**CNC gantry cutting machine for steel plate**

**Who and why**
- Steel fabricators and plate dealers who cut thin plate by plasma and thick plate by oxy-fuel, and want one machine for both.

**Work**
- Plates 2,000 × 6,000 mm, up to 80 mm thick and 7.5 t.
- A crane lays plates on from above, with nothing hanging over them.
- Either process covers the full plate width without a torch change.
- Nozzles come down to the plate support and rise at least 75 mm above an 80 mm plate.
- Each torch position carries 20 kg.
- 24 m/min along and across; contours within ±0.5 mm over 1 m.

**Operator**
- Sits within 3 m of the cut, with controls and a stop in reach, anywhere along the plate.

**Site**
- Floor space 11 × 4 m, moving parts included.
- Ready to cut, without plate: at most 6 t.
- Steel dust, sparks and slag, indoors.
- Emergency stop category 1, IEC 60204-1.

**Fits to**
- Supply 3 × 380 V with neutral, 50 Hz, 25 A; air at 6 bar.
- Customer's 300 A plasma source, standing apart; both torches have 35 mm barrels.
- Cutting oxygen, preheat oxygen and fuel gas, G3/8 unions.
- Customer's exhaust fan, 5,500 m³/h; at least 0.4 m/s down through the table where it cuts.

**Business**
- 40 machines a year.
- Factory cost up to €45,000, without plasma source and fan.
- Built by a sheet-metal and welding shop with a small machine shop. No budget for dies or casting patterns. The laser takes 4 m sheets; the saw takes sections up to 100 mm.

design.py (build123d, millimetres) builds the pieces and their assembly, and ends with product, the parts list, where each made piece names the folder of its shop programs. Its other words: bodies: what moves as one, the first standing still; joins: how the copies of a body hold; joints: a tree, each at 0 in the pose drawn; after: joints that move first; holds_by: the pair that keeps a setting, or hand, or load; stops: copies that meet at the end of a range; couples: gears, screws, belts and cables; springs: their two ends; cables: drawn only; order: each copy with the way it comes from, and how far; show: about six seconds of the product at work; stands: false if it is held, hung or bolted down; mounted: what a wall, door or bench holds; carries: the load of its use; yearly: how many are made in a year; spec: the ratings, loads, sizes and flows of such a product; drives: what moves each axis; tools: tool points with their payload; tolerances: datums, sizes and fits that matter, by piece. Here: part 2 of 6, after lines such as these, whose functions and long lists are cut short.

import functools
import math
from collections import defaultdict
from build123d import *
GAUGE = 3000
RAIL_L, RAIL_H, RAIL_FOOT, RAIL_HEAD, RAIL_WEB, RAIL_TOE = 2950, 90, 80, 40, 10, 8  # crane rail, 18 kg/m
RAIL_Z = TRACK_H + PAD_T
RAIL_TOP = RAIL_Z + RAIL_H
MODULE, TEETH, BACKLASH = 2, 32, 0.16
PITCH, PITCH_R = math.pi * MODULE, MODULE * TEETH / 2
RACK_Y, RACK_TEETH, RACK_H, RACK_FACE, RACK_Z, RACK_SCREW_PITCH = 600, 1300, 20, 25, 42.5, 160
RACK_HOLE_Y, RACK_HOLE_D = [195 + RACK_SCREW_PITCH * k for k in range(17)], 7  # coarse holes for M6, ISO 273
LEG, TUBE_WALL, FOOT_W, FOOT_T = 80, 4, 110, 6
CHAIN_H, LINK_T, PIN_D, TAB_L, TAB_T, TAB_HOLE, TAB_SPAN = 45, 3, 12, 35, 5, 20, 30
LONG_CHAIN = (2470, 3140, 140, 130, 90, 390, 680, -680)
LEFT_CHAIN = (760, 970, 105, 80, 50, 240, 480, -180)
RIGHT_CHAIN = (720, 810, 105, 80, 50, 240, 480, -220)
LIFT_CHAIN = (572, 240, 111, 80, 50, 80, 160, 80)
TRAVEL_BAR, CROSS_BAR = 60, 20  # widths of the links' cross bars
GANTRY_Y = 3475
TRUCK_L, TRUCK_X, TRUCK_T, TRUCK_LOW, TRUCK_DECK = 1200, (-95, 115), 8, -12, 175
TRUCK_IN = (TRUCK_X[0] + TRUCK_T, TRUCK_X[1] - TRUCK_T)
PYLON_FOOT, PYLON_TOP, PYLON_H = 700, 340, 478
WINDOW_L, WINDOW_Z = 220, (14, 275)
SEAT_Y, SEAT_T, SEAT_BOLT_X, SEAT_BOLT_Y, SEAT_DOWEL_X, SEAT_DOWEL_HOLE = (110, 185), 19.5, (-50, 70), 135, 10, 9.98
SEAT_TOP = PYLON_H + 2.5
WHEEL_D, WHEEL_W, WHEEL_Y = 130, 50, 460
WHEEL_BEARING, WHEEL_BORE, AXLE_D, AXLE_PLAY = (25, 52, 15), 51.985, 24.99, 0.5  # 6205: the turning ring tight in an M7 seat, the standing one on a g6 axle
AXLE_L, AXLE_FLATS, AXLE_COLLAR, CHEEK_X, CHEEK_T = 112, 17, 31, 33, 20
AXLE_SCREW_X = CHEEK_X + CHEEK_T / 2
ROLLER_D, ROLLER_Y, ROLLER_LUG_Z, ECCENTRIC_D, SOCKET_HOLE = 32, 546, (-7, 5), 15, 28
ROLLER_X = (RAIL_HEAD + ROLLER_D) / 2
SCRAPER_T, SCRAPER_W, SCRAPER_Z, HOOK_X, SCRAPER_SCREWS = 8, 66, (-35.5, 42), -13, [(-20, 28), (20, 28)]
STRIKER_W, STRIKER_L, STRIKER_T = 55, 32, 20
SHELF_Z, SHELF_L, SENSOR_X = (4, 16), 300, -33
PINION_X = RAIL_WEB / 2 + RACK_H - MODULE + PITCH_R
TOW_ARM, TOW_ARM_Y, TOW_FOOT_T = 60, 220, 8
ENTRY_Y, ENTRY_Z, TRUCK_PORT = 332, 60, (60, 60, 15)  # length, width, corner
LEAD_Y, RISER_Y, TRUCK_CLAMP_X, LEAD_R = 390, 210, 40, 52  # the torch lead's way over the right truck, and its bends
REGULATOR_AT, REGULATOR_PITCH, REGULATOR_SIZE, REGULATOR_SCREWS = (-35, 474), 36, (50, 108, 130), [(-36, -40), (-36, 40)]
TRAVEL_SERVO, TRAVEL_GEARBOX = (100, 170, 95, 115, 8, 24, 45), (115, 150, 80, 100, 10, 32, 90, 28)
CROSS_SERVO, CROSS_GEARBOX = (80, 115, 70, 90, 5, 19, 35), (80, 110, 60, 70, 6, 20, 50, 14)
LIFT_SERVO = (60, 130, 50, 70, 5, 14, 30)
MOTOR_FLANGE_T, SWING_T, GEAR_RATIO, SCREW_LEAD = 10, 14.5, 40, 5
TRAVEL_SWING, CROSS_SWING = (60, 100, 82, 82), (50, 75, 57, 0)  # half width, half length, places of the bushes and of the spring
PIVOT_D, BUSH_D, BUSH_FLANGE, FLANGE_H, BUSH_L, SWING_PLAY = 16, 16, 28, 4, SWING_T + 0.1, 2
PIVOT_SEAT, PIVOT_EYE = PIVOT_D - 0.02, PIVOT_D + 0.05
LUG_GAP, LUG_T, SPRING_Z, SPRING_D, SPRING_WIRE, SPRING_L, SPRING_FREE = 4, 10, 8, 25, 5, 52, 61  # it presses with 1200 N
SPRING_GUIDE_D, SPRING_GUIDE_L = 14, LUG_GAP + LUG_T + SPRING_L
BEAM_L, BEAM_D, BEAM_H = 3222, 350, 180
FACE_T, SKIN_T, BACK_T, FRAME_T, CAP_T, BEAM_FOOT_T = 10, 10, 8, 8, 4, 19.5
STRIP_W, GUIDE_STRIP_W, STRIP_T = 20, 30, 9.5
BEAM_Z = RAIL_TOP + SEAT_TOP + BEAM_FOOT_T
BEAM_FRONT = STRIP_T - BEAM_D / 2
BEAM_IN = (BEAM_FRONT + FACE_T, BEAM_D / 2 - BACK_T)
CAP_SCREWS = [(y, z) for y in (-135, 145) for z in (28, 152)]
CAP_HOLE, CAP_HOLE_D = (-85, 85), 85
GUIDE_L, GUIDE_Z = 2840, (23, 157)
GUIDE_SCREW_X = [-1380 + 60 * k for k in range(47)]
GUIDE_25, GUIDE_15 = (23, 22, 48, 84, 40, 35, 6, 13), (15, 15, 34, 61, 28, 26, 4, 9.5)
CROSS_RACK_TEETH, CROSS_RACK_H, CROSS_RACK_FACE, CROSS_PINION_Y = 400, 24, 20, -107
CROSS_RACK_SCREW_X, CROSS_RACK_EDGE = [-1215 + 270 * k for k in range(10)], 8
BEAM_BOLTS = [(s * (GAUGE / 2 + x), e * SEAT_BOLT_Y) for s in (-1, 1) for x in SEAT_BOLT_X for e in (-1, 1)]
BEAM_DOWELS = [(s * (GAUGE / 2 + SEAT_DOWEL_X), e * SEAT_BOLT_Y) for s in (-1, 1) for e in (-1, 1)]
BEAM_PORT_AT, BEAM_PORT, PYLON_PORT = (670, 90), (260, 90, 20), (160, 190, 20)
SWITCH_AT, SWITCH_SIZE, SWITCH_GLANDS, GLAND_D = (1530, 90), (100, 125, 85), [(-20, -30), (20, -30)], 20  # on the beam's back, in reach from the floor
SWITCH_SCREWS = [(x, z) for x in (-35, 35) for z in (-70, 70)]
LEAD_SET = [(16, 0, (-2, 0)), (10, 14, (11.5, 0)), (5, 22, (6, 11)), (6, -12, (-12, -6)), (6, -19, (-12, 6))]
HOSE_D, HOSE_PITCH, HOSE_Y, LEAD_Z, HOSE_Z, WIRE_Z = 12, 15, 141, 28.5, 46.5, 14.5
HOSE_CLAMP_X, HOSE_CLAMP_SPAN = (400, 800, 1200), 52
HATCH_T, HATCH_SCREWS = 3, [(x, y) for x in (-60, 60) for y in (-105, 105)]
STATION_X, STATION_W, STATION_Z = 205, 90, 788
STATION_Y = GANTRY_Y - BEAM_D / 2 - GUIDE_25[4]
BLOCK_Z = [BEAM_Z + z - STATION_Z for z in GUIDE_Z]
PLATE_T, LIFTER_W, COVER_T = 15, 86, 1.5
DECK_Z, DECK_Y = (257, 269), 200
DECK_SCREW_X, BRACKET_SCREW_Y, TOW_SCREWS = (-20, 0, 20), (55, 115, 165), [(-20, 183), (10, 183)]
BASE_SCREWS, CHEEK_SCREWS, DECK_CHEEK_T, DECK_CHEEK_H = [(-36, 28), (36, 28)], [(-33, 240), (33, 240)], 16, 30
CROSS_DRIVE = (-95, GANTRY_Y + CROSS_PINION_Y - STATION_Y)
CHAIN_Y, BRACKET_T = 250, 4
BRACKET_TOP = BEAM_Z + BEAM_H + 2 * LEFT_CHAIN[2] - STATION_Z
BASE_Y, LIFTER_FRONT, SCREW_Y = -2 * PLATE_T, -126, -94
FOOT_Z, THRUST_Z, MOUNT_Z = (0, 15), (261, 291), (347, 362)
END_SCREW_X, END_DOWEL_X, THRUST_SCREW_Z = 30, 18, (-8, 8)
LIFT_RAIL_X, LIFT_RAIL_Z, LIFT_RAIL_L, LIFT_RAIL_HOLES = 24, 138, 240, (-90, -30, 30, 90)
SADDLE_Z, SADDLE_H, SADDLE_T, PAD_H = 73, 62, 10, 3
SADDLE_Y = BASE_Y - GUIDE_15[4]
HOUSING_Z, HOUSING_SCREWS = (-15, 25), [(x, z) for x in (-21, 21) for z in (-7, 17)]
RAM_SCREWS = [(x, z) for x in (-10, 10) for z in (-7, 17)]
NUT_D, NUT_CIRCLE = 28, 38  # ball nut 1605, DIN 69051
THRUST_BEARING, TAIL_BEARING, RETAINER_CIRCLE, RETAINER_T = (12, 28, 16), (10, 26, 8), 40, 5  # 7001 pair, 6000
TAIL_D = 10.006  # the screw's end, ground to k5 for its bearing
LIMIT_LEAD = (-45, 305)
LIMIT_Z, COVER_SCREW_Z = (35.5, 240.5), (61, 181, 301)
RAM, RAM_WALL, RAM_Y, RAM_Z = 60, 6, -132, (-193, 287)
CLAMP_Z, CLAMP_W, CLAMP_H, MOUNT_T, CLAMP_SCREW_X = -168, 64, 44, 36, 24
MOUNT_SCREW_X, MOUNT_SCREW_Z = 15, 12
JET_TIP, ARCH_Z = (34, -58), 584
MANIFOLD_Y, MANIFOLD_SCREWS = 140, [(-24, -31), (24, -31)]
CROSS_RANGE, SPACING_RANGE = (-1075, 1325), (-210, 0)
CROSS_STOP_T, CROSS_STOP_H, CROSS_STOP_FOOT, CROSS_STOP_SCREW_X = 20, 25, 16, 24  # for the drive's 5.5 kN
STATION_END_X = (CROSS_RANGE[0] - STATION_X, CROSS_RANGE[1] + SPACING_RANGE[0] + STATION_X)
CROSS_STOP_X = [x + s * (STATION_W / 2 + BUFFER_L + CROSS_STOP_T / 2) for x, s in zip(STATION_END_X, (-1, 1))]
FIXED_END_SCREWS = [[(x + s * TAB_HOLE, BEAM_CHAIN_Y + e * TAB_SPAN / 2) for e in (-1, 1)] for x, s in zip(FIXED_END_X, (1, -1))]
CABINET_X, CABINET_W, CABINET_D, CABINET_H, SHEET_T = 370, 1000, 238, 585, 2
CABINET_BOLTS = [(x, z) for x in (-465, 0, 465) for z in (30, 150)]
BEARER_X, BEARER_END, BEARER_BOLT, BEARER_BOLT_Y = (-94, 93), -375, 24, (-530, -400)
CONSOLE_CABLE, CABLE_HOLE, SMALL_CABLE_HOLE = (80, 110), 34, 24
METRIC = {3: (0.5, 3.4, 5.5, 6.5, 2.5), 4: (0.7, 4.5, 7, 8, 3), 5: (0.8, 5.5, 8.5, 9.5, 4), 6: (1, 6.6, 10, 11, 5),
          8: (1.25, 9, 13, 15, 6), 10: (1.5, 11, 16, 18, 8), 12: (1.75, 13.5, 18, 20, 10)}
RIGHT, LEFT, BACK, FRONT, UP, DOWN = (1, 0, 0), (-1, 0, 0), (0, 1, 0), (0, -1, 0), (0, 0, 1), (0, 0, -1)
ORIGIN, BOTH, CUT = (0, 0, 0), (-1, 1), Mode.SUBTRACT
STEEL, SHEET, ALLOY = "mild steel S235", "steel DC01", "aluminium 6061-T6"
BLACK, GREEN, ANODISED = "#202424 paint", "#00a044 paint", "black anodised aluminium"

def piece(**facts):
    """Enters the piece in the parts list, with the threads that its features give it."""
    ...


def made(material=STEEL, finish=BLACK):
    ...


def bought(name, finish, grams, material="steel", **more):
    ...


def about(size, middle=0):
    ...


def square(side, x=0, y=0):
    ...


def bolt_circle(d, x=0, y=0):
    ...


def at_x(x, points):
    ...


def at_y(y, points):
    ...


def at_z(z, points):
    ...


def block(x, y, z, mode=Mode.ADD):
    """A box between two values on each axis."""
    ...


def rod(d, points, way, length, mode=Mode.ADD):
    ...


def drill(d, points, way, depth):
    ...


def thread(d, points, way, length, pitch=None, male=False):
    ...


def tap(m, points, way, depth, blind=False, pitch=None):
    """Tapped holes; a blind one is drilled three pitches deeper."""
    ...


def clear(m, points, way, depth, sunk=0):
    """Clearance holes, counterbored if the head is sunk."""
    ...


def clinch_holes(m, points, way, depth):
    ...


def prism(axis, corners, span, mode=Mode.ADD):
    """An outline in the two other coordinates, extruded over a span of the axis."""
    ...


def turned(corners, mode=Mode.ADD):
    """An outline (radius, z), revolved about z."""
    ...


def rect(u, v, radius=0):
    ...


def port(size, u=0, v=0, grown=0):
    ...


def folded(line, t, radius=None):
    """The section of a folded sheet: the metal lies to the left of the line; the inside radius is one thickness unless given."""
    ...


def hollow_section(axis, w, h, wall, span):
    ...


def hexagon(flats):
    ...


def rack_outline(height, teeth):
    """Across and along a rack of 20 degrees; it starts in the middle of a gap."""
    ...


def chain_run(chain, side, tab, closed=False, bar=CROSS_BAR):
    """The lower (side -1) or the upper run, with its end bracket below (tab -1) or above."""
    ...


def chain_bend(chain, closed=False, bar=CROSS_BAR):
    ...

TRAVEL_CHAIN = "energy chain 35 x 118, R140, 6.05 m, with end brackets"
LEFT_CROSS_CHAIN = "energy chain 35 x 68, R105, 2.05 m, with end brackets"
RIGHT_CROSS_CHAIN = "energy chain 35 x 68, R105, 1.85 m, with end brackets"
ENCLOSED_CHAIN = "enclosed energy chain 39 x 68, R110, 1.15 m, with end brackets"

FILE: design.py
@bought(TRAVEL_CHAIN, "black plastic", 1500, "PA6-GF30")
def make_travel_chain_fixed_run():
    with BuildPart() as part:
        chain_run(LONG_CHAIN, -1, -1, bar=TRAVEL_BAR)
    return part.part


@bought(TRAVEL_CHAIN, "black plastic", 750, "PA6-GF30")
def make_travel_chain_bend():
    with BuildPart() as part:
        chain_bend(LONG_CHAIN, bar=TRAVEL_BAR)
    return part.part


@bought(TRAVEL_CHAIN, "black plastic", 1100, "PA6-GF30")
def make_travel_chain_moving_run():
    with BuildPart() as part:
        chain_run(LONG_CHAIN, 1, 1, bar=TRAVEL_BAR)
    return part.part


@bought(LEFT_CROSS_CHAIN, "black plastic", 350, "PA6-GF30")
def make_left_chain_fixed_run():
    with BuildPart() as part:
        chain_run(LEFT_CHAIN, -1, -1)
    return part.part


@bought(LEFT_CROSS_CHAIN, "black plastic", 450, "PA6-GF30")
def make_left_chain_bend():
    with BuildPart() as part:
        chain_bend(LEFT_CHAIN)
    return part.part


@bought(LEFT_CROSS_CHAIN, "black plastic", 250, "PA6-GF30")
def make_left_chain_moving_run():
    with BuildPart() as part:
        chain_run(LEFT_CHAIN, 1, -1)
    return part.part


@bought(RIGHT_CROSS_CHAIN, "black plastic", 280, "PA6-GF30")
def make_right_chain_fixed_run():
    with BuildPart() as part:
        chain_run(RIGHT_CHAIN, -1, -1)
    return part.part


@bought(RIGHT_CROSS_CHAIN, "black plastic", 450, "PA6-GF30")
def make_right_chain_bend():
    with BuildPart() as part:
        chain_bend(RIGHT_CHAIN)
    return part.part


@bought(RIGHT_CROSS_CHAIN, "black plastic", 230, "PA6-GF30")
def make_right_chain_moving_run():
    with BuildPart() as part:
        chain_run(RIGHT_CHAIN, 1, -1)
    return part.part


@bought(ENCLOSED_CHAIN, "#2c2e2e plastic", 170, "PA6-GF30")
def make_lift_chain_fixed_run():
    with BuildPart() as part:
        chain_run(LIFT_CHAIN, -1, 1, closed=True)
    return part.part


@bought(ENCLOSED_CHAIN, "#2c2e2e plastic", 550, "PA6-GF30")
def make_lift_chain_bend():
    with BuildPart() as part:
        chain_bend(LIFT_CHAIN, closed=True)
    return part.part


@bought(ENCLOSED_CHAIN, "#2c2e2e plastic", 460, "PA6-GF30")
def make_lift_chain_moving_run():
    with BuildPart() as part:
        chain_run(LIFT_CHAIN, 1, -1, closed=True)
        block((350, 450), about(56), (LIFT_CHAIN[2], LIFT_CHAIN[2] + CHAIN_H), CUT)  # two lids are left off where the hoses leave
    return part.part

# ---------------------------------------------------------------- end trucks
TRUCK_R = 10  # inside radius of the hoods' bends
SPRING_PORT = (TRUCK_X[0], TRAVEL_SWING[3], SHELF_Z[1] + SPRING_Z)


def hood_line(top):
    """Up the truck's end, along its deck and up the pylon."""
    lean = (PYLON_FOOT - PYLON_TOP) / 2 / (PYLON_H - TRUCK_DECK)
    return [(TRUCK_L / 2, TRUCK_LOW), (TRUCK_L / 2, TRUCK_DECK), (PYLON_FOOT / 2, TRUCK_DECK), (PYLON_FOOT / 2 - lean * (top - TRUCK_DECK), top)]


def truck_wall(span, window):
    half = [(y, z, r) for (y, z), r in zip(hood_line(PYLON_H), (0, TRUCK_R + TRUCK_T, TRUCK_R, 0))]
    prism("x", half + [(-y, z, r) for y, z, r in half[::-1]], span)
    if window:
        prism("x", rect(about(WINDOW_L), WINDOW_Z, 6), span, CUT)


@made()
def make_inner_wall():
    with BuildPart() as part:
        truck_wall((TRUCK_X[0], TRUCK_IN[0]), False)
        drill(SOCKET_HOLE, [SPRING_PORT], RIGHT, TRUCK_T)  # the mesh spring goes in here
    return part.part


@made()
def make_left_outer_wall():
    with BuildPart() as part:
        truck_wall((TRUCK_IN[1], TRUCK_X[1]), True)
    return part.part


@made()
def make_right_outer_wall():
    with BuildPart() as part:
        truck_wall((TRUCK_IN[1], TRUCK_X[1]), True)
        prism("x", port(TRUCK_PORT, ENTRY_Y, ENTRY_Z), (TRUCK_IN[1], TRUCK_X[1]), CUT)  # cable entry
    return part.part


def truck_hood():
    prism("x", folded(hood_line(SEAT_TOP - SEAT_T), TRUCK_T, TRUCK_R), about(TRUCK_IN[1] - TRUCK_IN[0]))


def hood_end(rail_x, guides=False):
    """The notch over the rail, and the scraper's holes."""
    block(about(RAIL_HEAD + 12, rail_x), (TRUCK_L / 2 - TRUCK_T, TRUCK_L / 2), (TRUCK_LOW, 6), CUT)
    tap(8, [(rail_x + x, TRUCK_L / 2, z) for x, z in SCRAPER_SCREWS], FRONT, TRUCK_T)
    if guides:
        drill(SOCKET_HOLE, [(rail_x + s * ROLLER_X, ROLLER_Y, TRUCK_DECK) for s in BOTH], DOWN, TRUCK_T)  # reach the guide rollers' nuts


TRUCK_MID = sum(TRUCK_X) / 2
BEARER_BOLTS = [(x + s * BEARER_BOLT, y) for x, s in zip(BEARER_X, (1, -1)) for y in BEARER_BOLT_Y]
REAR_DECK_SCREWS = [(REGULATOR_AT[0] + x, REGULATOR_AT[1] + y) for x, y in REGULATOR_SCREWS] + [(x, LEAD_Y) for x in about(HOSE_CLAMP_SPAN, TRUCK_CLAMP_X)]


@made()
def make_truck_hood():
    with BuildPart() as part:
        truck_hood()
        hood_end(-TRUCK_MID)
    return part.part


@made()
def make_left_rear_hood():
    with BuildPart() as part:
        truck_hood()
        hood_end(TRUCK_MID)
    return part.part


@made()
def make_right_rear_hood():
    with BuildPart() as part:
        truck_hood()
        hood_end(-TRUCK_MID, guides=True)
        tap(6, [(x - TRUCK_MID, y, TRUCK_DECK) for x, y in REAR_DECK_SCREWS], DOWN, TRUCK_T)
    return part.part


@made()
def make_platform_hood():
    with BuildPart() as part:
        truck_hood()
        hood_end(TRUCK_MID, guides=True)
        tap(8, [(TRUCK_MID - x, -y, TRUCK_DECK) for x, y in BEARER_BOLTS], DOWN, TRUCK_T)
        drill(CABLE_HOLE, [(TRUCK_MID - CONSOLE_CABLE[0], TRUCK_L / 2, CONSOLE_CABLE[1])], FRONT, TRUCK_T)
    return part.part


@made()
def make_beam_seat():
    """Ground level with its twin after welding."""
    with BuildPart() as part:
        block(about(TRUCK_IN[1] - TRUCK_IN[0]), SEAT_Y, (-SEAT_T, 0))
        tap(12, [(x - TRUCK_MID, SEAT_BOLT_Y, 0) for x in SEAT_BOLT_X], DOWN, SEAT_T)
        drill(SEAT_DOWEL_HOLE, [(SEAT_DOWEL_X - TRUCK_MID, SEAT_BOLT_Y, 0)], DOWN, SEAT_T)
    return part.part


CHEEK_Z = (WHEEL_D + AXLE_FLATS) / 2


@made()
def make_axle_cheek():
    high = TRUCK_DECK - TRUCK_T - CHEEK_Z
    with BuildPart() as part:
        prism("x", [(-20, 0), (20, 0), (45, high), (-45, high)], about(CHEEK_T))
        tap(8, [ORIGIN], UP, 16, blind=True)
    return part.part


def roller_lug(s):
    block((s * (RAIL_HEAD / 2 + 3), TRUCK_IN[s > 0]), about(36), ROLLER_LUG_Z)
    drill(ECCENTRIC_D, [(s * ROLLER_X, 0, ROLLER_LUG_Z[0])], UP, ROLLER_LUG_Z[1] - ROLLER_LUG_Z[0])


@made()
def make_inner_roller_lug():
    with BuildPart() as part:
        roller_lug(-1)
    return part.part


@made()
def make_outer_roller_lug():
    with BuildPart() as part:
        roller_lug(1)
    return part.part


@made()
def make_striker():  # meets the track's buffer below the rail's top
    with BuildPart() as part:
        block((0, STRIKER_W), about(STRIKER_L), (-STRIKER_T, 0))
    return part.part


@made(SHEET)
def make_pinion_guard():  # it passes 4 from the rack's teeth
    near, wall, half, low = RAIL_WEB / 2 + RACK_H + 4, TRUCK_IN[1], 44, RACK_Z - RACK_FACE / 2 - RAIL_H - SHEET_T - 1.5
    with BuildPart() as part:
        prism("z", folded([(near, -half), (wall, -half), (wall, half), (near, half)], SHEET_T), (low + 5, SHELF_Z[0]))
        prism("y", folded([(near, low), (wall, low), (wall, low + 10)], SHEET_T), about(2 * half - 12))
    return part.part


@made()
def make_drive_shelf():
    thick, (wide, _, bush_y, spring_y) = SHELF_Z[1] - SHELF_Z[0], TRAVEL_SWING
    with BuildPart() as part:
        block(TRUCK_IN, about(SHELF_L), SHELF_Z)
        prism("z", rect((PINION_X - 48, TRUCK_X[1] + 20), about(96), 12), SHELF_Z, CUT)
        block((TRUCK_IN[0], PINION_X - wide - LUG_GAP - LUG_T), about(SPRING_D + 3, spring_y), SHELF_Z, CUT)
        tap(10, [(PINION_X, s * bush_y, SHELF_Z[1]) for s in BOTH], DOWN, thick)
        drill(PIVOT_SEAT, [(PINION_X - PITCH_R, -bush_y, SHELF_Z[1])], DOWN, thick)
        tap(12, [(SENSOR_X, 0, SHELF_Z[1])], DOWN, thick, pitch=1)
    return part.part


@made()
def make_spring_lug():  # an arch over the spring's guide
    half = SPRING_GUIDE_D / 2 + 1
    with BuildPart() as part:
        prism("x", [(-20, 0), (20, 0), (20, 28, 6), (-20, 28, 6)], (-LUG_T, 0))
        prism("x", rect(about(2 * half), (-half, SPRING_Z + half), half - 1), (-LUG_T, 0), CUT)
    return part.part


@made("steel C45", "steel")
def make_wheel():
    bore, seat, half = WHEEL_BORE / 2, WHEEL_W / 2 - WHEEL_BEARING[2], WHEEL_W / 2
    side = [(WHEEL_D / 2, half - 2), (WHEEL_D / 2 - 2, half), (bore + 1, half), (bore, half - 1), (bore, seat), (bore - 3, seat)]
    with BuildPart() as part:
        turned(side + [(r, -z) for r, z in side[::-1]])
    return part.part


@made("steel C45", "steel")
def make_axle():
    r, collar, end = AXLE_D / 2, WHEEL_W / 2 - WHEEL_BEARING[2], AXLE_L / 2
    side = [(AXLE_COLLAR / 2, collar), (r, collar), (r, end - 1), (r - 1, end), (0, end)]
    with BuildPart() as part:
        turned(side + [(u, -z) for u, z in side[::-1]])
        for s in BOTH:
            for e in BOTH:
                block(about(2 * r), (e * AXLE_FLATS / 2, e * r), (s * (CHEEK_X - AXLE_PLAY), s * end), CUT)
        clear(8, [(0, AXLE_FLATS / 2, s * AXLE_SCREW_X) for s in BOTH], FRONT, AXLE_FLATS)
    return part.part


SPACER_D, SPACER_BORE, SPACER_L = 32, WHEEL_BEARING[0] + 0.2, CHEEK_X - WHEEL_W / 2 - AXLE_PLAY


@made("free-cutting steel 11SMnPb30", "blackened steel")
def make_axle_spacer():
    with BuildPart() as part:
        turned(rect((SPACER_BORE / 2, SPACER_D / 2), (0, SPACER_L)))
    return part.part


def bearing_ring(bore, outside, width, outer):
    split = bore + 0.32 * (outside - bore)
    turned(rect((split / 2 + 0.05, outside / 2) if outer else (bore / 2, split / 2), (0, width)))


@piece(bought="BEARING 6205")
def make_wheel_bearing_inner():
    with BuildPart() as part:
        bearing_ring(*WHEEL_BEARING, False)
    return part.part


@piece(bought="BEARING 6205")
def make_wheel_bearing_outer():
    with BuildPart() as part:
        bearing_ring(*WHEEL_BEARING, True)
    return part.part


CAM_FOLLOWER = "cam follower KRE32 with eccentric collar, sealed"


@bought(CAM_FOLLOWER, "steel", 50)
def make_guide_roller_stud():  # its collar is 0.5 off centre: a key turns the roller up to the rail, and the nut locks it
    collar = ECCENTRIC_D / 2 - 0.02
    with BuildPart() as part:
        turned([(0, -15.2), (10, -15.2), (10, -14.7), (7, -14.7), (7, -0.5), (10, -0.5), (10, 0), (collar, 0), (collar, 11), (6, 11), (6, 25), (0, 25)])
        prism("z", hexagon(6), (-15.2, -10), CUT)
        thread(12, [(0, 0, 11)], UP, 14, 1.5, male=True)
    return part.part


@bought(CAM_FOLLOWER, "steel", 65)
def make_guide_roller():
    with BuildPart() as part:
        turned(rect((7.03, ROLLER_D / 2), (-14.6, -0.6)))
    return part.part


@made("tool steel O1", "blackened steel")
def make_rail_scraper():  # set 0.3 over the rail in its wide holes; its hook runs 1 under the rail's head and keeps the truck down in a hard stop
    half, flank, (low, high) = SCRAPER_W / 2, -RAIL_HEAD / 2 - 2, SCRAPER_Z
    with BuildPart() as part:
        prism("y", [(-half, low, 3), (HOOK_X, low), (HOOK_X, low + 5.2), (flank, low + 8.2, 1), (flank, 0.3, 5), (half, 0.3), (half, high, 3), (-half, high, 3)], about(SCRAPER_T))
        drill(10, at_y(-SCRAPER_T / 2, SCRAPER_SCREWS), BACK, SCRAPER_T)
    return part.part


TOW_REACH = 108  # from the truck's wall to the arm's middle on its foot


@made()
def make_tow_arm():
    half, side = TOW_REACH / math.sqrt(2), TOW_ARM / 2
    with BuildPart() as part:
        hollow_section("x", TOW_ARM, TOW_ARM, TUBE_WALL, about(2 * half + TOW_ARM))
        for s in BOTH:
            prism("y", [(s * (half - side), -side), (s * (half + side), side), (s * (half + side), -side)], about(TOW_ARM), CUT)
    return part.part


@made()
def make_tow_foot():
    with BuildPart() as part:
        prism("z", rect((-85, 55), (-75, TAB_L), 4), (0, TOW_FOOT_T))
        tap(6, [(s * TAB_SPAN / 2, TAB_HOLE, 0) for s in BOTH], UP, TOW_FOOT_T)
        drill(10, [(-25, -35, 0)], UP, TOW_FOOT_T)  # vents the arm
    return part.part


@bought("three gas regulators in one block, with gauges: cutting oxygen 10 bar, preheat oxygen 4 bar, fuel 1.5 bar", "brass", 3400, "brass")
def make_gas_regulators():
    deep, wide, high = REGULATOR_SIZE
    with BuildPart() as part:
        prism("z", rect(about(deep), about(wide), 3), (0, high))
        block((-45, 0), about(wide - 10), (0, TAB_T))
        for d, z, length in ((28, 68, 28), (32, 108, 16)):
            rod(d, [(deep / 2, k * REGULATOR_PITCH, z) for k in (-1, 0, 1)], RIGHT, length)
        clear(6, at_z(0, REGULATOR_SCREWS), UP, TAB_T)
    return part.part


@bought("split hose clamp, two tiers, on a base plate", "black plastic", 110, "PA6-GF30")
def make_hose_clamp():
    with BuildPart() as part:
        prism("x", rect(about(60), (0, 60), 3), about(30))
        block(about(HOSE_CLAMP_SPAN + 18), about(30), (0, TAB_T))
        for d, y, z in [(d, lane, LEAD_Z) for d, lane, _ in LEAD_SET] + [(HOSE_D, k * HOSE_PITCH, HOSE_Z) for k in (-1, 0, 1)]:
            drill(d + 0.2, [(-15, y, z)], RIGHT, 30)
        clear(6, [(x, 0, 0) for x in about(HOSE_CLAMP_SPAN)], UP, TAB_T)
    return part.part


# ---------------------------------------------------------------- rack drives
def motor_flange(flange, pilot, circle, m):
    prism("z", rect(about(flange), about(flange), 4), (0, MOTOR_FLANGE_T))
    rod(pilot - 0.04, [ORIGIN], DOWN, 3)
    clear(m, at_z(0, bolt_circle(circle)), UP, MOTOR_FLANGE_T)


def plugs(servo):
    """Where the power and the encoder lead leave a motor."""
    return [(-servo[0] / 2 - 16, 0, servo[1] - z) for z in (55, 16)]


def motor_plugs(servo):
    for _, _, z in plugs(servo):
        block((-servo[0] / 2 - 4, 0), about(20), about(20, z))
    rod(14, plugs(servo), RIGHT, 14)


def servo_case(servo):
    flange, length, pilot, circle, m, shaft, _ = servo
    motor_flange(flange, pilot, circle, m)
    half, flat = flange / 2, (circle / 2 - METRIC[m][3] / 2) * math.sqrt(2) - flange / 2
    prism("z", [(i * u, i * v) for i in BOTH for u, v in [(half, -flat), (half, flat), (flat, half), (-flat, half)]], (MOTOR_FLANGE_T, length - 32))
    turned([(0, length - 32), (half - 3, length - 32), (half - 3, length, 4), (0, length)])
    motor_plugs(servo)
    drill(shaft + 0.1, [(0, 0, -3)], UP, 43)


def motor_shaft(servo):
    r, length = servo[5] / 2, servo[6]
    turned([(0, -length), (r - 0.5, -length), (r, 0.5 - length), (r, 39.9), (0, 39.9)])


def gearbox_case(gearbox, servo):
    d, length, pilot, circle, m, shaft, _, nose = gearbox
    rod(d, [ORIGIN], UP, length - 35)
    prism("z", rect(about(servo[0]), about(servo[0]), 4), (length - 35, length))
    rod(pilot - 0.04, [ORIGIN], DOWN, nose)
    drill(shaft + 10.1, [(0, 0, -nose)], UP, length + nose)
    drill(servo[2], [(0, 0, length)], DOWN, 4)
    tap(m, at_z(0, bolt_circle(circle)), UP, 2 * m)
    tap(servo[4], at_z(length, bolt_circle(servo[3])), DOWN, 18)


def gearbox_input(gearbox, servo):
    length = gearbox[1]
    rod(gearbox[5] + 10, [(0, 0, length - 6)], DOWN, servo[6] + 4)
    drill(servo[5], [(0, 0, length)], DOWN, servo[6] + 2)


def key_size(shaft):
    """DIN 6885: width, and height above the shaft."""
    return (10, 3) if shaft > 30 else (6, 2.5)


def gearbox_output(gearbox, servo):
    _, length, _, _, _, shaft, reach, nose = gearbox
    top, shoulder, (wide, proud) = length - servo[6] - 10.5, -nose - 2, key_size(shaft)
    turned([(0, -reach), (shaft / 2 - 1, -reach), (shaft / 2, 1 - reach), (shaft / 2, shoulder), (shaft / 2 + 5, shoulder), (shaft / 2 + 5, top), (0, top)])
    block((0, shaft / 2 + proud), about(wide), (3 - reach, shoulder - 3))


def pinion(gearbox, low, face, hub, screw_z):
    """Involute teeth, one of them on +x; the hub stops on the shaft's shoulder."""
    base, shaft, shoulder = PITCH_R * math.cos(math.radians(20)), gearbox[5], -gearbox[7] - 2
    root, tip = PITCH_R - 1.25 * MODULE, PITCH_R + MODULE

    def involute(r):
        angle = math.acos(min(base / r, 1))
        return math.tan(angle) - angle

    def flank(r, k, s):
        angle = 2 * math.pi * k / TEETH + s * ((PITCH / 2 - BACKLASH) / (2 * PITCH_R) + involute(PITCH_R) - involute(r))
        return r * math.cos(angle), r * math.sin(angle)

    with BuildSketch(Plane.XY.offset(low)) as teeth:
        with BuildLine():
            for k in range(TEETH):
                for s in BOTH:
                    ThreePointArc(flank(base + 0.3, k, s), flank(PITCH_R, k, s), flank(tip, k, s))
                Line(flank(tip, k, -1), flank(tip, k, 1))
                Polyline(flank(base + 0.3, k, 1), flank(root, k, 1), flank(root, k + 1, -1), flank(base + 0.3, k + 1, -1))
        make_face()
    extrude(teeth.sketch, amount=face, dir=UP)
    rod(hub, [(0, 0, shoulder)], DOWN, shoulder - low - face)
    drill(shaft + 0.02, [(0, 0, low)], UP, -low)
    wide, proud = key_size(shaft)
    block((0, shaft / 2 + proud + 0.3), about(wide + 0.02), (low, 0), CUT)
    tap(6, [(hub / 2, 0, screw_z)], LEFT, (hub - shaft) / 2 - proud)


TRAVEL_MOTOR = "AC servo motor 1.5 kW 4.77 N m, 3000 rpm rated, 5000 rpm top, 400 V, absolute encoder"
CROSS_MOTOR = "AC servo motor 750 W 2.39 N m, 3000 rpm rated, 5000 rpm top, 220 V, absolute encoder"
TRAVEL_REDUCER = "planetary gearbox size 120, 40:1, 230 N m, clamp hub, keyed shaft 32 in taper roller bearings for 12 kN"
CROSS_REDUCER = "planetary gearbox size 80, 40:1, 110 N m, clamp hub, keyed shaft 20 in taper roller bearings for 6 kN"
# Pinions: underside below the gearbox's face, face width, hub, set screw's height
TRAVEL_PINION = (RAIL_Z + RACK_Z - RACK_FACE / 2 - RAIL_TOP - SHELF_Z[1] - SWING_T, RACK_FACE, 56, -48)
CROSS_PINION = (BEAM_Z + BEAM_H + STRIP_T - STATION_Z - DECK_Z[1] - SWING_T, CROSS_RACK_FACE, 42, -24)


@bought(TRAVEL_MOTOR, "#303234 paint", 5300)
def make_travel_motor():
    with BuildPart() as part:
        servo_case(TRAVEL_SERVO)
    return part.part


@bought(TRAVEL_MOTOR, "steel", 300)
def make_travel_motor_rotor():
    with BuildPart() as part:
        motor_shaft(TRAVEL_SERVO)
    return part.part


@bought(TRAVEL_REDUCER, "blackened steel", 7300)
def make_travel_gearbox():
    with BuildPart() as part:
        gearbox_case(TRAVEL_GEARBOX, TRAVEL_SERVO)
    return part.part


@bought(TRAVEL_REDUCER, "steel", 230)
def make_travel_gearbox_input():
    with BuildPart() as part:
        gearbox_input(TRAVEL_GEARBOX, TRAVEL_SERVO)
    return part.part


@bought(TRAVEL_REDUCER, "steel", 1700)
def make_travel_gearbox_output():
    with BuildPart() as part:
        gearbox_output(TRAVEL_GEARBOX, TRAVEL_SERVO)
    return part.part


@bought("spur pinion module 2, 32 teeth, bore 32 with keyway, case-hardened and ground", "steel", 910, "case-hardening steel 16MnCr5")
def make_travel_pinion():
    with BuildPart() as part:
        pinion(TRAVEL_GEARBOX, *TRAVEL_PINION)
    return part.part


@bought(CROSS_MOTOR, "#303234 paint", 2230)
def make_cross_motor():
    with BuildPart() as part:
        servo_case(CROSS_SERVO)
    return part.part


@bought(CROSS_MOTOR, "steel", 170)
def make_cross_motor_rotor():
    with BuildPart() as part:
        motor_shaft(CROSS_SERVO)
    return part.part


@bought(CROSS_REDUCER, "blackened steel", 1850)
def make_cross_gearbox():
    with BuildPart() as part:
        gearbox_case(CROSS_GEARBOX, CROSS_SERVO)
    return part.part


@bought(CROSS_REDUCER, "steel", 150)
def make_cross_gearbox_input():
    with BuildPart() as part:
        gearbox_input(CROSS_GEARBOX, CROSS_SERVO)
    return part.part


@bought(CROSS_REDUCER, "steel", 530)
def make_cross_gearbox_output():
    with BuildPart() as part:
        gearbox_output(CROSS_GEARBOX, CROSS_SERVO)
    return part.part


@bought("spur pinion module 2, 32 teeth, bore 20 with keyway, case-hardened and ground", "steel", 670, "case-hardening steel 16MnCr5")
def make_cross_pinion():
    with BuildPart() as part:
        pinion(CROSS_GEARBOX, *CROSS_PINION)
    return part.part


def swing_plate(swing, gearbox):
    """It swings on a pin that lies on the rack's pitch line and takes the thrust. The spring keeps the pinion in mesh up to the rated thrust;
    two flanged bushes hold the plate down and let the pinion float 1 either way."""
    wide, long, bush_y, spring_y = swing
    prism("z", rect(about(2 * wide), about(2 * long), 5), (0, SWING_T))
    drill(gearbox[2], [ORIGIN], UP, SWING_T)
    clear(gearbox[4], at_z(0, bolt_circle(gearbox[3])), UP, SWING_T)
    drill(PIVOT_EYE, [(-PITCH_R, -bush_y, 0)], UP, SWING_T)
    drill(BUSH_D + 2 * SWING_PLAY, [(0, s * bush_y, 0) for s in BOTH], UP, SWING_T)
    tap(8, [(-wide, spring_y, SPRING_Z)], RIGHT, 13, blind=True)


def flanged_sleeve(m, d, length, flange):
    bore = METRIC[m][1] / 2
    turned([(bore, 0), (d / 2, 0), (d / 2, length), (flange / 2, length), (flange / 2, length + FLANGE_H), (bore, length + FLANGE_H)])


@made("free-cutting steel 11SMnPb30", "blackened steel")
def make_swing_bush():
    with BuildPart() as part:
        flanged_sleeve(10, BUSH_D, BUSH_L, BUSH_FLANGE)
    return part.part


@made("free-cutting steel 11SMnPb30", "blackened steel")
def make_spring_guide():  # screwed tight to the swing plate, it sets the spring's length
    with BuildPart() as part:
        flanged_sleeve(8, SPRING_GUIDE_D, SPRING_GUIDE_L, SPRING_D)
    return part.part


@made(finish="blackened steel")
def make_travel_swing_plate():
    with BuildPart() as part:
        swing_plate(TRAVEL_SWING, TRAVEL_GEARBOX)
    return part.part


@made(finish="blackened steel")
def make_cross_swing_plate():
    with BuildPart() as part:
        swing_plate(CROSS_SWING, CROSS_GEARBOX)
    return part.part


@made("spring steel", "blackened steel")
def make_mesh_spring():
    with BuildPart() as part:
        turned(rect((SPRING_D / 2 - SPRING_WIRE, SPRING_D / 2), (0, SPRING_L)))
    return part.part


SENSOR_L, SENSOR_GAP = 65, 2.5


@bought("inductive limit switch M12 x 1, 24 V PNP, 4 mm", "nickel", 35, "brass")
def make_limit_sensor():
    with BuildPart() as part:
        turned([(0, 0), (6, 0), (6, SENSOR_L - 8), (4, SENSOR_L - 8), (4, SENSOR_L), (0, SENSOR_L)])
        thread(12, [ORIGIN], UP, SENSOR_L - 8, 1, male=True)
    return part.part


# ---------------------------------------------------------------- beam
CROSS_STOP_SCREWS = [(x + s * CROSS_STOP_SCREW_X, BEAM_H / 2) for x in CROSS_STOP_X for s in BOTH]
PYLON_X = GAUGE / 2 + TRUCK_MID
CROSS_SENSORS = [(-60, 175), (-60, 105)]  # on the drive deck and on the towed deck
FLAGS = [(end + x, STATION_Y + y - GANTRY_Y) for end, (x, y) in zip(STATION_END_X, CROSS_SENSORS)]
FLAG_L, FLAG_T, FLAG_HOLES = 100, 10, [(-35, 17), (35, 17)]
FLAG_SCREWS = [(x + u, y + v) for x, y in FLAGS for u, v in FLAG_HOLES]
HOSE_CLAMP_SCREWS = [(x, HOSE_Y) for middle in HOSE_CLAMP_X for x in about(HOSE_CLAMP_SPAN, middle)]


@made(finish=GREEN)
def make_beam_face():
    with BuildPart() as part:
        block(about(BEAM_L), (0, FACE_T), (0, BEAM_H))
        tap(8, at_y(0, CROSS_STOP_SCREWS), BACK, FACE_T)
    return part.part


@made(finish=GREEN)
def make_guide_strip():
    """Strips and feet go on last: they are lined up on the welded and straightened box, stitched, and then made true in one set-up."""
    with BuildPart() as part:
        block(about(GUIDE_L), (0, STRIP_T), about(GUIDE_STRIP_W))
        tap(6, [(x, 0, 0) for x in GUIDE_SCREW_X], BACK, STRIP_T)
    return part.part


def pylon_port(x, span):
    prism("z", port(PYLON_PORT, x), span, CUT)


@made(finish=GREEN)
def make_beam_bottom():
    with BuildPart() as part:
        block(about(BEAM_L), (BEAM_IN[0], BEAM_D / 2), (0, SKIN_T))
        clear(12, at_z(0, BEAM_BOLTS + BEAM_DOWELS), UP, SKIN_T)
        for s in BOTH:
            pylon_port(s * PYLON_X, (0, SKIN_T))
    return part.part


PLUG_D = 24


@made(finish=GREEN)
def make_beam_top():
    with BuildPart() as part:
        block(about(BEAM_L), (BEAM_IN[0], BEAM_D / 2), (-SKIN_T, 0))
        drill(PLUG_D, at_z(0, BEAM_BOLTS + BEAM_DOWELS), DOWN, SKIN_T)  # for driver, reamer and drift
        tap(6, at_z(0, FIXED_END_SCREWS[0] + FIXED_END_SCREWS[1] + FLAG_SCREWS + HOSE_CLAMP_SCREWS), DOWN, SKIN_T)
        for s in BOTH:
            pylon_port(s * PYLON_X, (-SKIN_T, 0))
            tap(6, [(s * PYLON_X + x, y, 0) for x, y in HATCH_SCREWS], DOWN, SKIN_T)
    return part.part


@made(finish=GREEN)
def make_beam_hatch():  # a travel motor is lifted out here
    with BuildPart() as part:
        prism("z", rect(about(186), about(230), 6), (0, HATCH_T))
        clear(6, at_z(0, HATCH_SCREWS), UP, HATCH_T)
    return part.part


@made(finish=GREEN)
def make_beam_back():
    with BuildPart() as part:
        block(about(BEAM_L), (-BACK_T, 0), (SKIN_T, BEAM_H - SKIN_T))
        prism("y", port(BEAM_PORT, *BEAM_PORT_AT), (-BACK_T, 0), CUT)
        tap(8, [(CABINET_X + x, 0, z) for x, z in CABINET_BOLTS], FRONT, BACK_T)
        drill(GLAND_D + 1, [(SWITCH_AT[0] + x, 0, SWITCH_AT[1] + z) for x, z in SWITCH_GLANDS], FRONT, BACK_T)
        tap(6, [(SWITCH_AT[0] + x, 0, SWITCH_AT[1] + z) for x, z in SWITCH_SCREWS], FRONT, BACK_T)
    return part.part


def beam_frame(snipe=10):
    (front, back), low, high = BEAM_IN, SKIN_T, BEAM_H - SKIN_T
    prism("x", [(front + snipe, low), (back - snipe, low), (back, low + snipe), (back, high - snipe),
                (back - snipe, high), (front + snipe, high), (front, high - snipe), (front, low + snipe)], about(FRAME_T))
    prism("x", rect((-130, 135), (38, 142), 30), about(FRAME_T), CUT)


@made(finish=GREEN)
def make_diaphragm():
    with BuildPart() as part:
        beam_frame()
    return part.part


@made(finish=GREEN)
def make_beam_end_frame():
    with BuildPart() as part:
        beam_frame()
        tap(6, at_x(FRAME_T / 2, CAP_SCREWS), LEFT, FRAME_T)
    return part.part


@made(finish=GREEN)
def make_beam_cap():
    with BuildPart() as part:
        prism("x", rect((BEAM_FRONT, BEAM_D / 2), (0, BEAM_H), 2), about(CAP_T))
        drill(CAP_HOLE_D, at_x(CAP_T / 2, [CAP_HOLE]), LEFT, CAP_T)
        clear(6, at_x(CAP_T / 2, CAP_SCREWS), LEFT, CAP_T)
    return part.part


@made(finish=GREEN)
def make_beam_foot():
    """Ground after welding, square to the guide seats."""
    with BuildPart() as part:
        block(about(TRUCK_X[1] - TRUCK_X[0]), (BEAM_FRONT, BEAM_D / 2), (-BEAM_FOOT_T, 0))
        pylon_port(0, (-BEAM_FOOT_T, 0))
        clear(12, [(x - TRUCK_MID, s * SEAT_BOLT_Y, 0) for x in SEAT_BOLT_X for s in BOTH], DOWN, BEAM_FOOT_T)
        drill(SEAT_DOWEL_HOLE, [(SEAT_DOWEL_X - TRUCK_MID, s * SEAT_BOLT_Y, 0) for s in BOTH], DOWN, BEAM_FOOT_T)  # reamed with the seat once the gantry is square
    return part.part


@made(finish=GREEN)
def make_rack_strip():
    with BuildPart() as part:
        block(about(2520), about(STRIP_W), (0, STRIP_T))
        tap(6, [(x, 0, STRIP_T) for x in CROSS_RACK_SCREW_X], DOWN, STRIP_T)
    return part.part

@bought("rack module 2, 24 x 20 x 2513, hardened", "steel", 8500, "steel C45")
def make_cross_rack():
    with BuildPart() as part:
        prism("z", [(v - CROSS_RACK_TEETH * PITCH / 2, -u) for u, v in rack_outline(CROSS_RACK_H, CROSS_RACK_TEETH)], (0, CROSS_RACK_FACE))
        for d, depth in ((RACK_HOLE_D, CROSS_RACK_FACE), (METRIC[6][3], 9)):
            drill(d, [(x, -CROSS_RACK_EDGE, CROSS_RACK_FACE) for x in CROSS_RACK_SCREW_X], DOWN, depth)
    return part.part


def guide_section(guide, play=0.0):
    """Across and above a profile rail, with its waist."""
    w, h = guide[0] / 2 + play, guide[1]
    half = [(w, 0), (w, 0.35 * h), (w - 0.12 * h, 0.47 * h), (w - 0.12 * h, 0.63 * h), (w, 0.75 * h), (w, 0.92 * h), (w - 0.08 * h, h + play)]
    return half + [(-u, v) for u, v in half[::-1]]


def guide_rail(guide, length, holes):
    prism("x", guide_section(guide), about(length))
    clear(guide[6], [(x, 0, guide[1]) for x in holes], DOWN, guide[1], guide[1] - guide[7])


def guide_block(guide):
    _, rail_h, wide, long, high, pattern, m, _ = guide
    block(about(0.7 * long), about(wide), (rail_h / 4, high))
    prism("x", rect(about(wide - 1), (rail_h / 4, high - 1), 2), about(long))
    prism("x", guide_section(guide, 0.03), about(long), CUT)
    tap(m, at_z(high, square(pattern)), DOWN, m + 2)


@bought("profile rail HGR25 x 2840", "steel", 9100)
def make_cross_guide_rail():
    with BuildPart() as part:
        guide_rail(GUIDE_25, GUIDE_L, GUIDE_SCREW_X)
    return part.part


@bought("linear guide block HGH25CA, size 25, double seals and scrapers", "steel", 510)
def make_cross_guide_block():
    with BuildPart() as part:
        guide_block(GUIDE_25)
    return part.part


CROSS_STOP_L, CROSS_BUFFER_Y = 86, -STRIP_T - GUIDE_25[4] - PLATE_T


@made(finish=GREEN)
def make_cross_stop():
    with BuildPart() as part:
        half = [(35, 0, 0), (35, -CROSS_STOP_FOOT, 2), (CROSS_STOP_T / 2, -CROSS_STOP_FOOT, 3), (CROSS_STOP_T / 2, -CROSS_STOP_L, 2)]
        prism("z", half + [(-x, y, r) for x, y, r in half[::-1]], about(CROSS_STOP_H))
        clear(8, [(s * CROSS_STOP_SCREW_X, 0, 0) for s in BOTH], FRONT, CROSS_STOP_FOOT)
        tap(8, [(CROSS_STOP_T / 2, CROSS_BUFFER_Y, 0)], LEFT, CROSS_STOP_T)
    return part.part


def blanking_plug(hole, wall):
    r = hole / 2
    turned([(0, 0), (r - 1.2, 0), (r - 1.2, -wall - 4), (r - 0.4, -wall - 4), (r + 0.5, -wall - 0.1), (r - 0.1, -wall - 0.1), (r - 0.1, 0), (r + 2, 0), (r + 1, 1.5), (0, 1.5)])


@bought("snap-in blanking plug 24", "#00a044 plastic", 2, "LDPE")
def make_blanking_plug():
    with BuildPart() as part:
        blanking_plug(PLUG_D, SKIN_T)
    return part.part


@bought("snap-in blanking plug 28", "black plastic", 2, "LDPE")
def make_hood_plug():
    with BuildPart() as part:
        blanking_plug(SOCKET_HOLE, TRUCK_T)
    return part.part


def edge_grommet(size, wall):
    for grown, span in ((3, (0, 2)), (0, (-wall, 0)), (1, (-wall - 2, -wall))):
        prism("z", port(size, grown=grown), span)
    prism("z", port(size, grown=-2.5), (-wall - 2, 2), CUT)


@bought("edge grommet strip for 8 plate, 215 long", "black rubber", 10, "rubber")
def make_truck_grommet():
    with BuildPart() as part:
        edge_grommet(TRUCK_PORT, TRUCK_T)
    return part.part


@bought("membrane cable entry plate 260 x 90 for 10 plate, IP54", "black rubber", 110, "rubber")
def make_beam_grommet():  # it shuts the cabinet off from the hollow beam
    with BuildPart() as part:
        edge_grommet(BEAM_PORT, BACK_T + SHEET_T)
        prism("z", port(BEAM_PORT), (-1, 2))
        for x, z, d in BEAM_LEADS.values():
            drill(d, [(x - CABINET_PORT_AT[0], CABINET_PORT_AT[1] - z, 2)], DOWN, 3)
    return part.part


@made(finish="blackened steel")
def make_limit_flag():  # it trips 50 before the buffer and stays tripped through its stroke; its screws stand beside the sensor's path
    with BuildPart() as part:
        prism("z", rect(about(FLAG_L), (-12, 28), 3), (0, FLAG_T))
        clear(6, at_z(0, FLAG_HOLES), UP, FLAG_T)
    return part.part


# ---------------------------------------------------------------- carriages
BLOCK_SCREWS = [p for z in BLOCK_Z for p in square(GUIDE_25[5], 0, z)]
DECK_T, DECK_MID = DECK_Z[1] - DECK_Z[0], sum(DECK_Z) / 2


@made(ALLOY, ANODISED)
def make_carriage_plate():
    with BuildPart() as part:
        block(about(STATION_W), (-PLATE_T, 0), (0, DECK_Z[0]))
        clear(6, at_y(-PLATE_T, BLOCK_SCREWS), BACK, PLATE_T, 6.3)
        clear(6, at_y(-PLATE_T, BASE_SCREWS), BACK, PLATE_T)
        clear(8, at_y(-PLATE_T, CHEEK_SCREWS), BACK, PLATE_T)
        tap(6, [(x, -PLATE_T / 2, DECK_Z[0]) for x in DECK_SCREW_X], DOWN, 16, blind=True)
    return part.part


def deck_holes():
    clear(6, [(x, -PLATE_T / 2, DECK_T) for x in DECK_SCREW_X], DOWN, DECK_T)
    clear(8, at_z(DECK_T, TOW_SCREWS), DOWN, DECK_T)
    tap(5, [(LIFTER_W / 2, y, DECK_T / 2) for y in BRACKET_SCREW_Y], LEFT, 10, blind=True)


@made()
def make_drive_deck():
    (x, y), half, (wide, long, bush, _) = CROSS_DRIVE, LIFTER_W / 2, CROSS_SWING
    left, front = x - long - 3, y - wide - LUG_GAP - LUG_T
    with BuildPart() as part:
        prism("z", [(-half, 0.5 - PLATE_T), (half, 0.5 - PLATE_T), (half, DECK_Y), (x - 10, DECK_Y, 5), (left, y + 55, 5), (left, front, 5), (-half, front, 8)], (0, DECK_T))
        deck_holes()
        drill(86, [(x, y, 0)], UP, DECK_T)
        tap(10, [(x + s * bush, y, DECK_T) for s in BOTH], DOWN, DECK_T)
        drill(PIVOT_SEAT, [(x + bush, y - PITCH_R, DECK_T)], DOWN, DECK_T)
        tap(12, at_z(DECK_T, CROSS_SENSORS[:1]), DOWN, DECK_T, pitch=1)
    return part.part


@made()
def make_towed_deck():
    x, y = CROSS_SENSORS[1]
    with BuildPart() as part:
        block(about(LIFTER_W), (0.5 - PLATE_T, DECK_Y), (0, DECK_T))
        prism("z", rect((x - 16, 0), about(32, y), 6), (0, DECK_T))
        deck_holes()
        tap(6, [(u, MANIFOLD_Y + v, DECK_T) for u, v in MANIFOLD_SCREWS], DOWN, DECK_T)
        tap(12, [(x, y, DECK_T)], DOWN, DECK_T, pitch=1)
    return part.part


@made()
def make_deck_cheek():  # welded under a deck and bolted flat to the carriage plate, it takes the pinion's moment
    with BuildPart() as part:
        block(about(LIFTER_W), (0, DECK_CHEEK_T), (-DECK_CHEEK_H, 0))
        clear(8, [(x, 0, z - DECK_Z[0]) for x, z in CHEEK_SCREWS], BACK, DECK_CHEEK_T)
    return part.part


TOW_BAR_W, TOW_BAR_T, TOW_SLOT, TOW_CLAMP_T = 30, 10, 10, 8


@made()
def make_tow_bar():
    """The gas station is clamped anywhere along its slot."""
    (first, _), (second, _) = TOW_SCREWS
    with BuildPart() as part:
        prism("z", rect((first - STATION_X - 15, second + STATION_X + 15), about(TOW_BAR_W), 4), (-TOW_BAR_T, 0))
        tap(8, [(x - STATION_X, 0, 0) for x, _ in TOW_SCREWS], DOWN, TOW_BAR_T)
        prism("z", rect((STATION_X + SPACING_RANGE[0] + first - 4.1, STATION_X + second + 4.1), about(TOW_SLOT), 3), (-TOW_BAR_T, 0), CUT)
    return part.part


@made(finish="blackened steel")
def make_tow_clamp():
    (first, _), (second, _) = TOW_SCREWS
    with BuildPart() as part:
        prism("z", rect((first - 15, second + 15), about(TOW_BAR_W), 4), (-TOW_CLAMP_T, 0))
        tap(8, [(x, 0, 0) for x, _ in TOW_SCREWS], DOWN, TOW_CLAMP_T)
    return part.part


MOVING_END_SCREWS = [[(s * (STATION_W / 2 - TAB_HOLE), CHAIN_Y + e * TAB_SPAN / 2) for e in BOTH] for s in BOTH]


@made()
def make_chain_bracket():
    inner, top, rear = LIFTER_W / 2, BRACKET_TOP - DECK_Z[0], 330
    with BuildPart() as part:
        prism("y", folded([(inner + BRACKET_T, top - 20), (inner + BRACKET_T, top), (-STATION_W / 2, top)], BRACKET_T), (CHAIN_Y - 45, rear))
        prism("x", [(35, 0), (DECK_Y, 0), (DECK_Y, 19), (240, 19), (rear, top - 20), (CHAIN_Y - 50, top - 20, 2), (CHAIN_Y - 50, top), (35, top, 4)], (inner, inner + BRACKET_T))
        clear(5, [(inner, y, DECK_T / 2) for y in BRACKET_SCREW_Y], RIGHT, BRACKET_T)
        clinch_holes(6, at_z(top, MOVING_END_SCREWS[0] + MOVING_END_SCREWS[1]), DOWN, BRACKET_T)
    return part.part


# ---------------------------------------------------------------- lifters
END_PLATE_Z = [sum(z) / 2 for z in (FOOT_Z, THRUST_Z, MOUNT_Z)]
END_SCREWS = [(s * END_SCREW_X, z + row) for z, rows in zip(END_PLATE_Z, ((0,), THRUST_SCREW_Z, (0,))) for row in rows for s in BOTH]
END_DOWELS = [(s * END_DOWEL_X, z) for z in END_PLATE_Z for s in BOTH]
LIFT_RAIL_SCREWS = [(s * LIFT_RAIL_X, LIFT_RAIL_Z + z) for s in BOTH for z in LIFT_RAIL_HOLES]
ARCH_SCREWS = [[(s * TAB_SPAN / 2, ARCH_Z - run - TAB_HOLE) for s in BOTH] for run in LIFT_CHAIN[:2]]
SADDLE_SCREWS = [p for s in BOTH for p in square(GUIDE_15[5], s * LIFT_RAIL_X)]
LIMIT_HOLE = 6
LIMIT_SCREWS = [(0, z + s * LIMIT_HOLE) for z in LIMIT_Z for s in BOTH]
END_BACK = BASE_Y - SCREW_Y


@made(ALLOY, ANODISED)
def make_lifter_base():
    with BuildPart() as part:
        block(about(LIFTER_W), (0, PLATE_T), (0, MOUNT_Z[1]))
        clear(6, at_y(PLATE_T, END_SCREWS), FRONT, PLATE_T, 7)
        drill(3.98, at_y(0, END_DOWELS), BACK, PLATE_T)
        drill(6.6, [(0, 0, LIMIT_LEAD[1])], BACK, PLATE_T)  # for the limit switches' lead
        tap(4, at_y(0, LIFT_RAIL_SCREWS + LIMIT_SCREWS), BACK, PLATE_T)
        tap(6, at_y(0, BASE_SCREWS + ARCH_SCREWS[1]), BACK, PLATE_T)
        tap(8, at_y(0, CHEEK_SCREWS), BACK, PLATE_T)
        for s in BOTH:
            tap(4, [(s * LIFTER_W / 2, PLATE_T / 2, z) for z in COVER_SCREW_Z], (-s, 0, 0), 8, blind=True)
    return part.part


def end_plate(z, rows=(0,)):
    """About the ball screw's axis; its back edge is screwed and dowelled to the base."""
    thick = z[1] - z[0]
    prism("z", [(-LIFTER_W / 2, END_BACK), (-LIFTER_W / 2, LIFTER_FRONT - SCREW_Y, 3), (LIFTER_W / 2, LIFTER_FRONT - SCREW_Y, 3), (LIFTER_W / 2, END_BACK)], (0, thick))
    tap(6, [(s * END_SCREW_X, END_BACK, thick / 2 + row) for row in rows for s in BOTH], FRONT, 15, blind=True)
    drill(4.03, [(s * END_DOWEL_X, END_BACK, thick / 2) for s in BOTH], FRONT, 10.5)
    drill(3.8, [(s * END_DOWEL_X, END_BACK, thick / 2) for s in BOTH], FRONT, 11)
    return thick


@made(ALLOY, ANODISED)
def make_lifter_foot():
    with BuildPart() as part:
        top = end_plate(FOOT_Z)
        drill(TAIL_BEARING[1], [(0, 0, top)], DOWN, 10)  # the bearing floats
    return part.part


@made(ALLOY, ANODISED)
def make_thrust_plate():
    with BuildPart() as part:
        top = end_plate(THRUST_Z, THRUST_SCREW_Z)
        drill(THRUST_BEARING[1] - 4, [ORIGIN], UP, top)
        drill(THRUST_BEARING[1], [(0, 0, top)], DOWN, THRUST_BEARING[2])
        drill(6.6, [(0, LIMIT_LEAD[0] - SCREW_Y, 0)], UP, top)
        tap(4, at_z(top, bolt_circle(RETAINER_CIRCLE)), DOWN, 9, blind=True)
    return part.part


@made(ALLOY, ANODISED)
def make_motor_plate():
    with BuildPart() as part:
        top = end_plate(MOUNT_Z)
        drill(LIFT_SERVO[2], [ORIGIN], UP, top)  # pilot of a 60 mm servo flange
        tap(LIFT_SERVO[4], at_z(top, bolt_circle(LIFT_SERVO[3])), DOWN, top)
    return part.part


@made(finish="blackened steel")
def make_bearing_retainer():
    with BuildPart() as part:
        prism("z", rect(about(44), about(44), 6), (0, RETAINER_T))
        drill(THRUST_BEARING[1] - 4, [ORIGIN], UP, RETAINER_T)
        clear(4, at_z(0, bolt_circle(RETAINER_CIRCLE)), UP, RETAINER_T)
    return part.part


@made(ALLOY, ANODISED)
def make_saddle():
    with BuildPart() as part:
        block(about(84), (-SADDLE_T, 0), about(SADDLE_H))
        clear(4, at_y(-SADDLE_T, SADDLE_SCREWS), BACK, SADDLE_T, 5)
        tap(5, at_y(-SADDLE_T, HOUSING_SCREWS), BACK, SADDLE_T)
    return part.part


HOUSING_Y = (RAM_Y - SCREW_Y, SADDLE_Y - SADDLE_T - SCREW_Y)
HOUSING_SUNK = 13


@made(ALLOY, ANODISED)
def make_nut_housing():
    with BuildPart() as part:
        block(about(56), HOUSING_Y, HOUSING_Z)
        drill(NUT_D, [(0, 0, HOUSING_Z[0])], UP, HOUSING_Z[1] - HOUSING_Z[0])
        tap(5, at_z(HOUSING_Z[0], bolt_circle(NUT_CIRCLE)), UP, 12, blind=True)
        clear(5, at_y(HOUSING_Y[0], HOUSING_SCREWS), BACK, HOUSING_Y[1] - HOUSING_Y[0], HOUSING_SUNK)
        tap(6, at_y(HOUSING_Y[0], RAM_SCREWS), BACK, 14, blind=True)
    return part.part


@made(SHEET)
def make_lifter_cover():
    side, front = LIFTER_W / 2 + COVER_T, LIFTER_FRONT - 2 * COVER_T
    with BuildPart() as part:
        prism("z", folded([(29.5, front), (side, front), (side, -PLATE_T - 0.5)], COVER_T), about(MOUNT_Z[1]))
        clear(4, [(side, BASE_Y + PLATE_T / 2, z - MOUNT_Z[1] / 2) for z in COVER_SCREW_Z], LEFT, COVER_T)
    return part.part


@made()
def make_ram():
    back, front = RAM / 2, -RAM / 2
    with BuildPart() as part:
        hollow_section("z", RAM, RAM, RAM_WALL, RAM_Z)
        clear(6, [(x, back, SADDLE_Z + z) for x, z in RAM_SCREWS], FRONT, RAM_WALL)
        drill(12.5, [(x, front, SADDLE_Z + z) for x, z in RAM_SCREWS], BACK, RAM_WALL)  # for the screws and their driver
        tap(6, at_y(front, ARCH_SCREWS[0] + [(s * MOUNT_SCREW_X, CLAMP_Z) for s in BOTH]), BACK, RAM_WALL)
    return part.part


@bought("profile rail HGR15 x 240", "steel", 350)
def make_lift_guide_rail():
    with BuildPart() as part:
        guide_rail(GUIDE_15, LIFT_RAIL_L, LIFT_RAIL_HOLES)
    return part.part


@bought("linear guide block HGH15CA, size 15, sealed", "steel", 180)
def make_lift_guide_block():
    with BuildPart() as part:
        guide_block(GUIDE_15)
    return part.part


BALL_SCREW = "ball screw 16 x 5 lead with flange nut, ends machined"
THRUST_SEAT, TAIL_SEAT, COUPLING_Z = THRUST_Z[1] - THRUST_BEARING[2], FOOT_Z[1] - 1 - TAIL_BEARING[2], (306, 345)


@bought(BALL_SCREW, "steel", 450)
def make_ball_screw():
    shoulder, top = TAIL_SEAT + TAIL_BEARING[2], COUPLING_Z[0]
    with BuildPart() as part:
        turned([(0, TAIL_SEAT), (4.5, TAIL_SEAT), (TAIL_D / 2, TAIL_SEAT + 0.5), (TAIL_D / 2, shoulder), (7, shoulder), (8, shoulder + 1), (8, THRUST_SEAT), (6, THRUST_SEAT),
                (6, top - 2), (5, top - 1), (5, top + 14.5), (4.5, top + 15), (0, top + 15)])
        thread(12, [(0, 0, THRUST_Z[1] - 2)], UP, top - THRUST_Z[1], 1, male=True)
    return part.part


@bought(BALL_SCREW, "steel", 190)
def make_ball_nut():
    with BuildPart() as part:
        rod(48, [ORIGIN], DOWN, 10)
        block(about(40), about(48), (-10, 0), Mode.INTERSECT)
        rod(NUT_D - 0.04, [ORIGIN], UP, 32)
        drill(16.06, [(0, 0, -10)], UP, 42)
        clear(5, at_z(0, bolt_circle(NUT_CIRCLE)), DOWN, 10)
    return part.part


ANGULAR_PAIR = "angular contact ball bearing pair 7001 DB, 12 x 28 x 16, sealed"


@bought(ANGULAR_PAIR, "steel", 16)
def make_thrust_bearing_inner():
    with BuildPart() as part:
        bearing_ring(*THRUST_BEARING, False)
    return part.part


@bought(ANGULAR_PAIR, "steel", 30)
def make_thrust_bearing_outer():
    with BuildPart() as part:
        bearing_ring(*THRUST_BEARING, True)
    return part.part
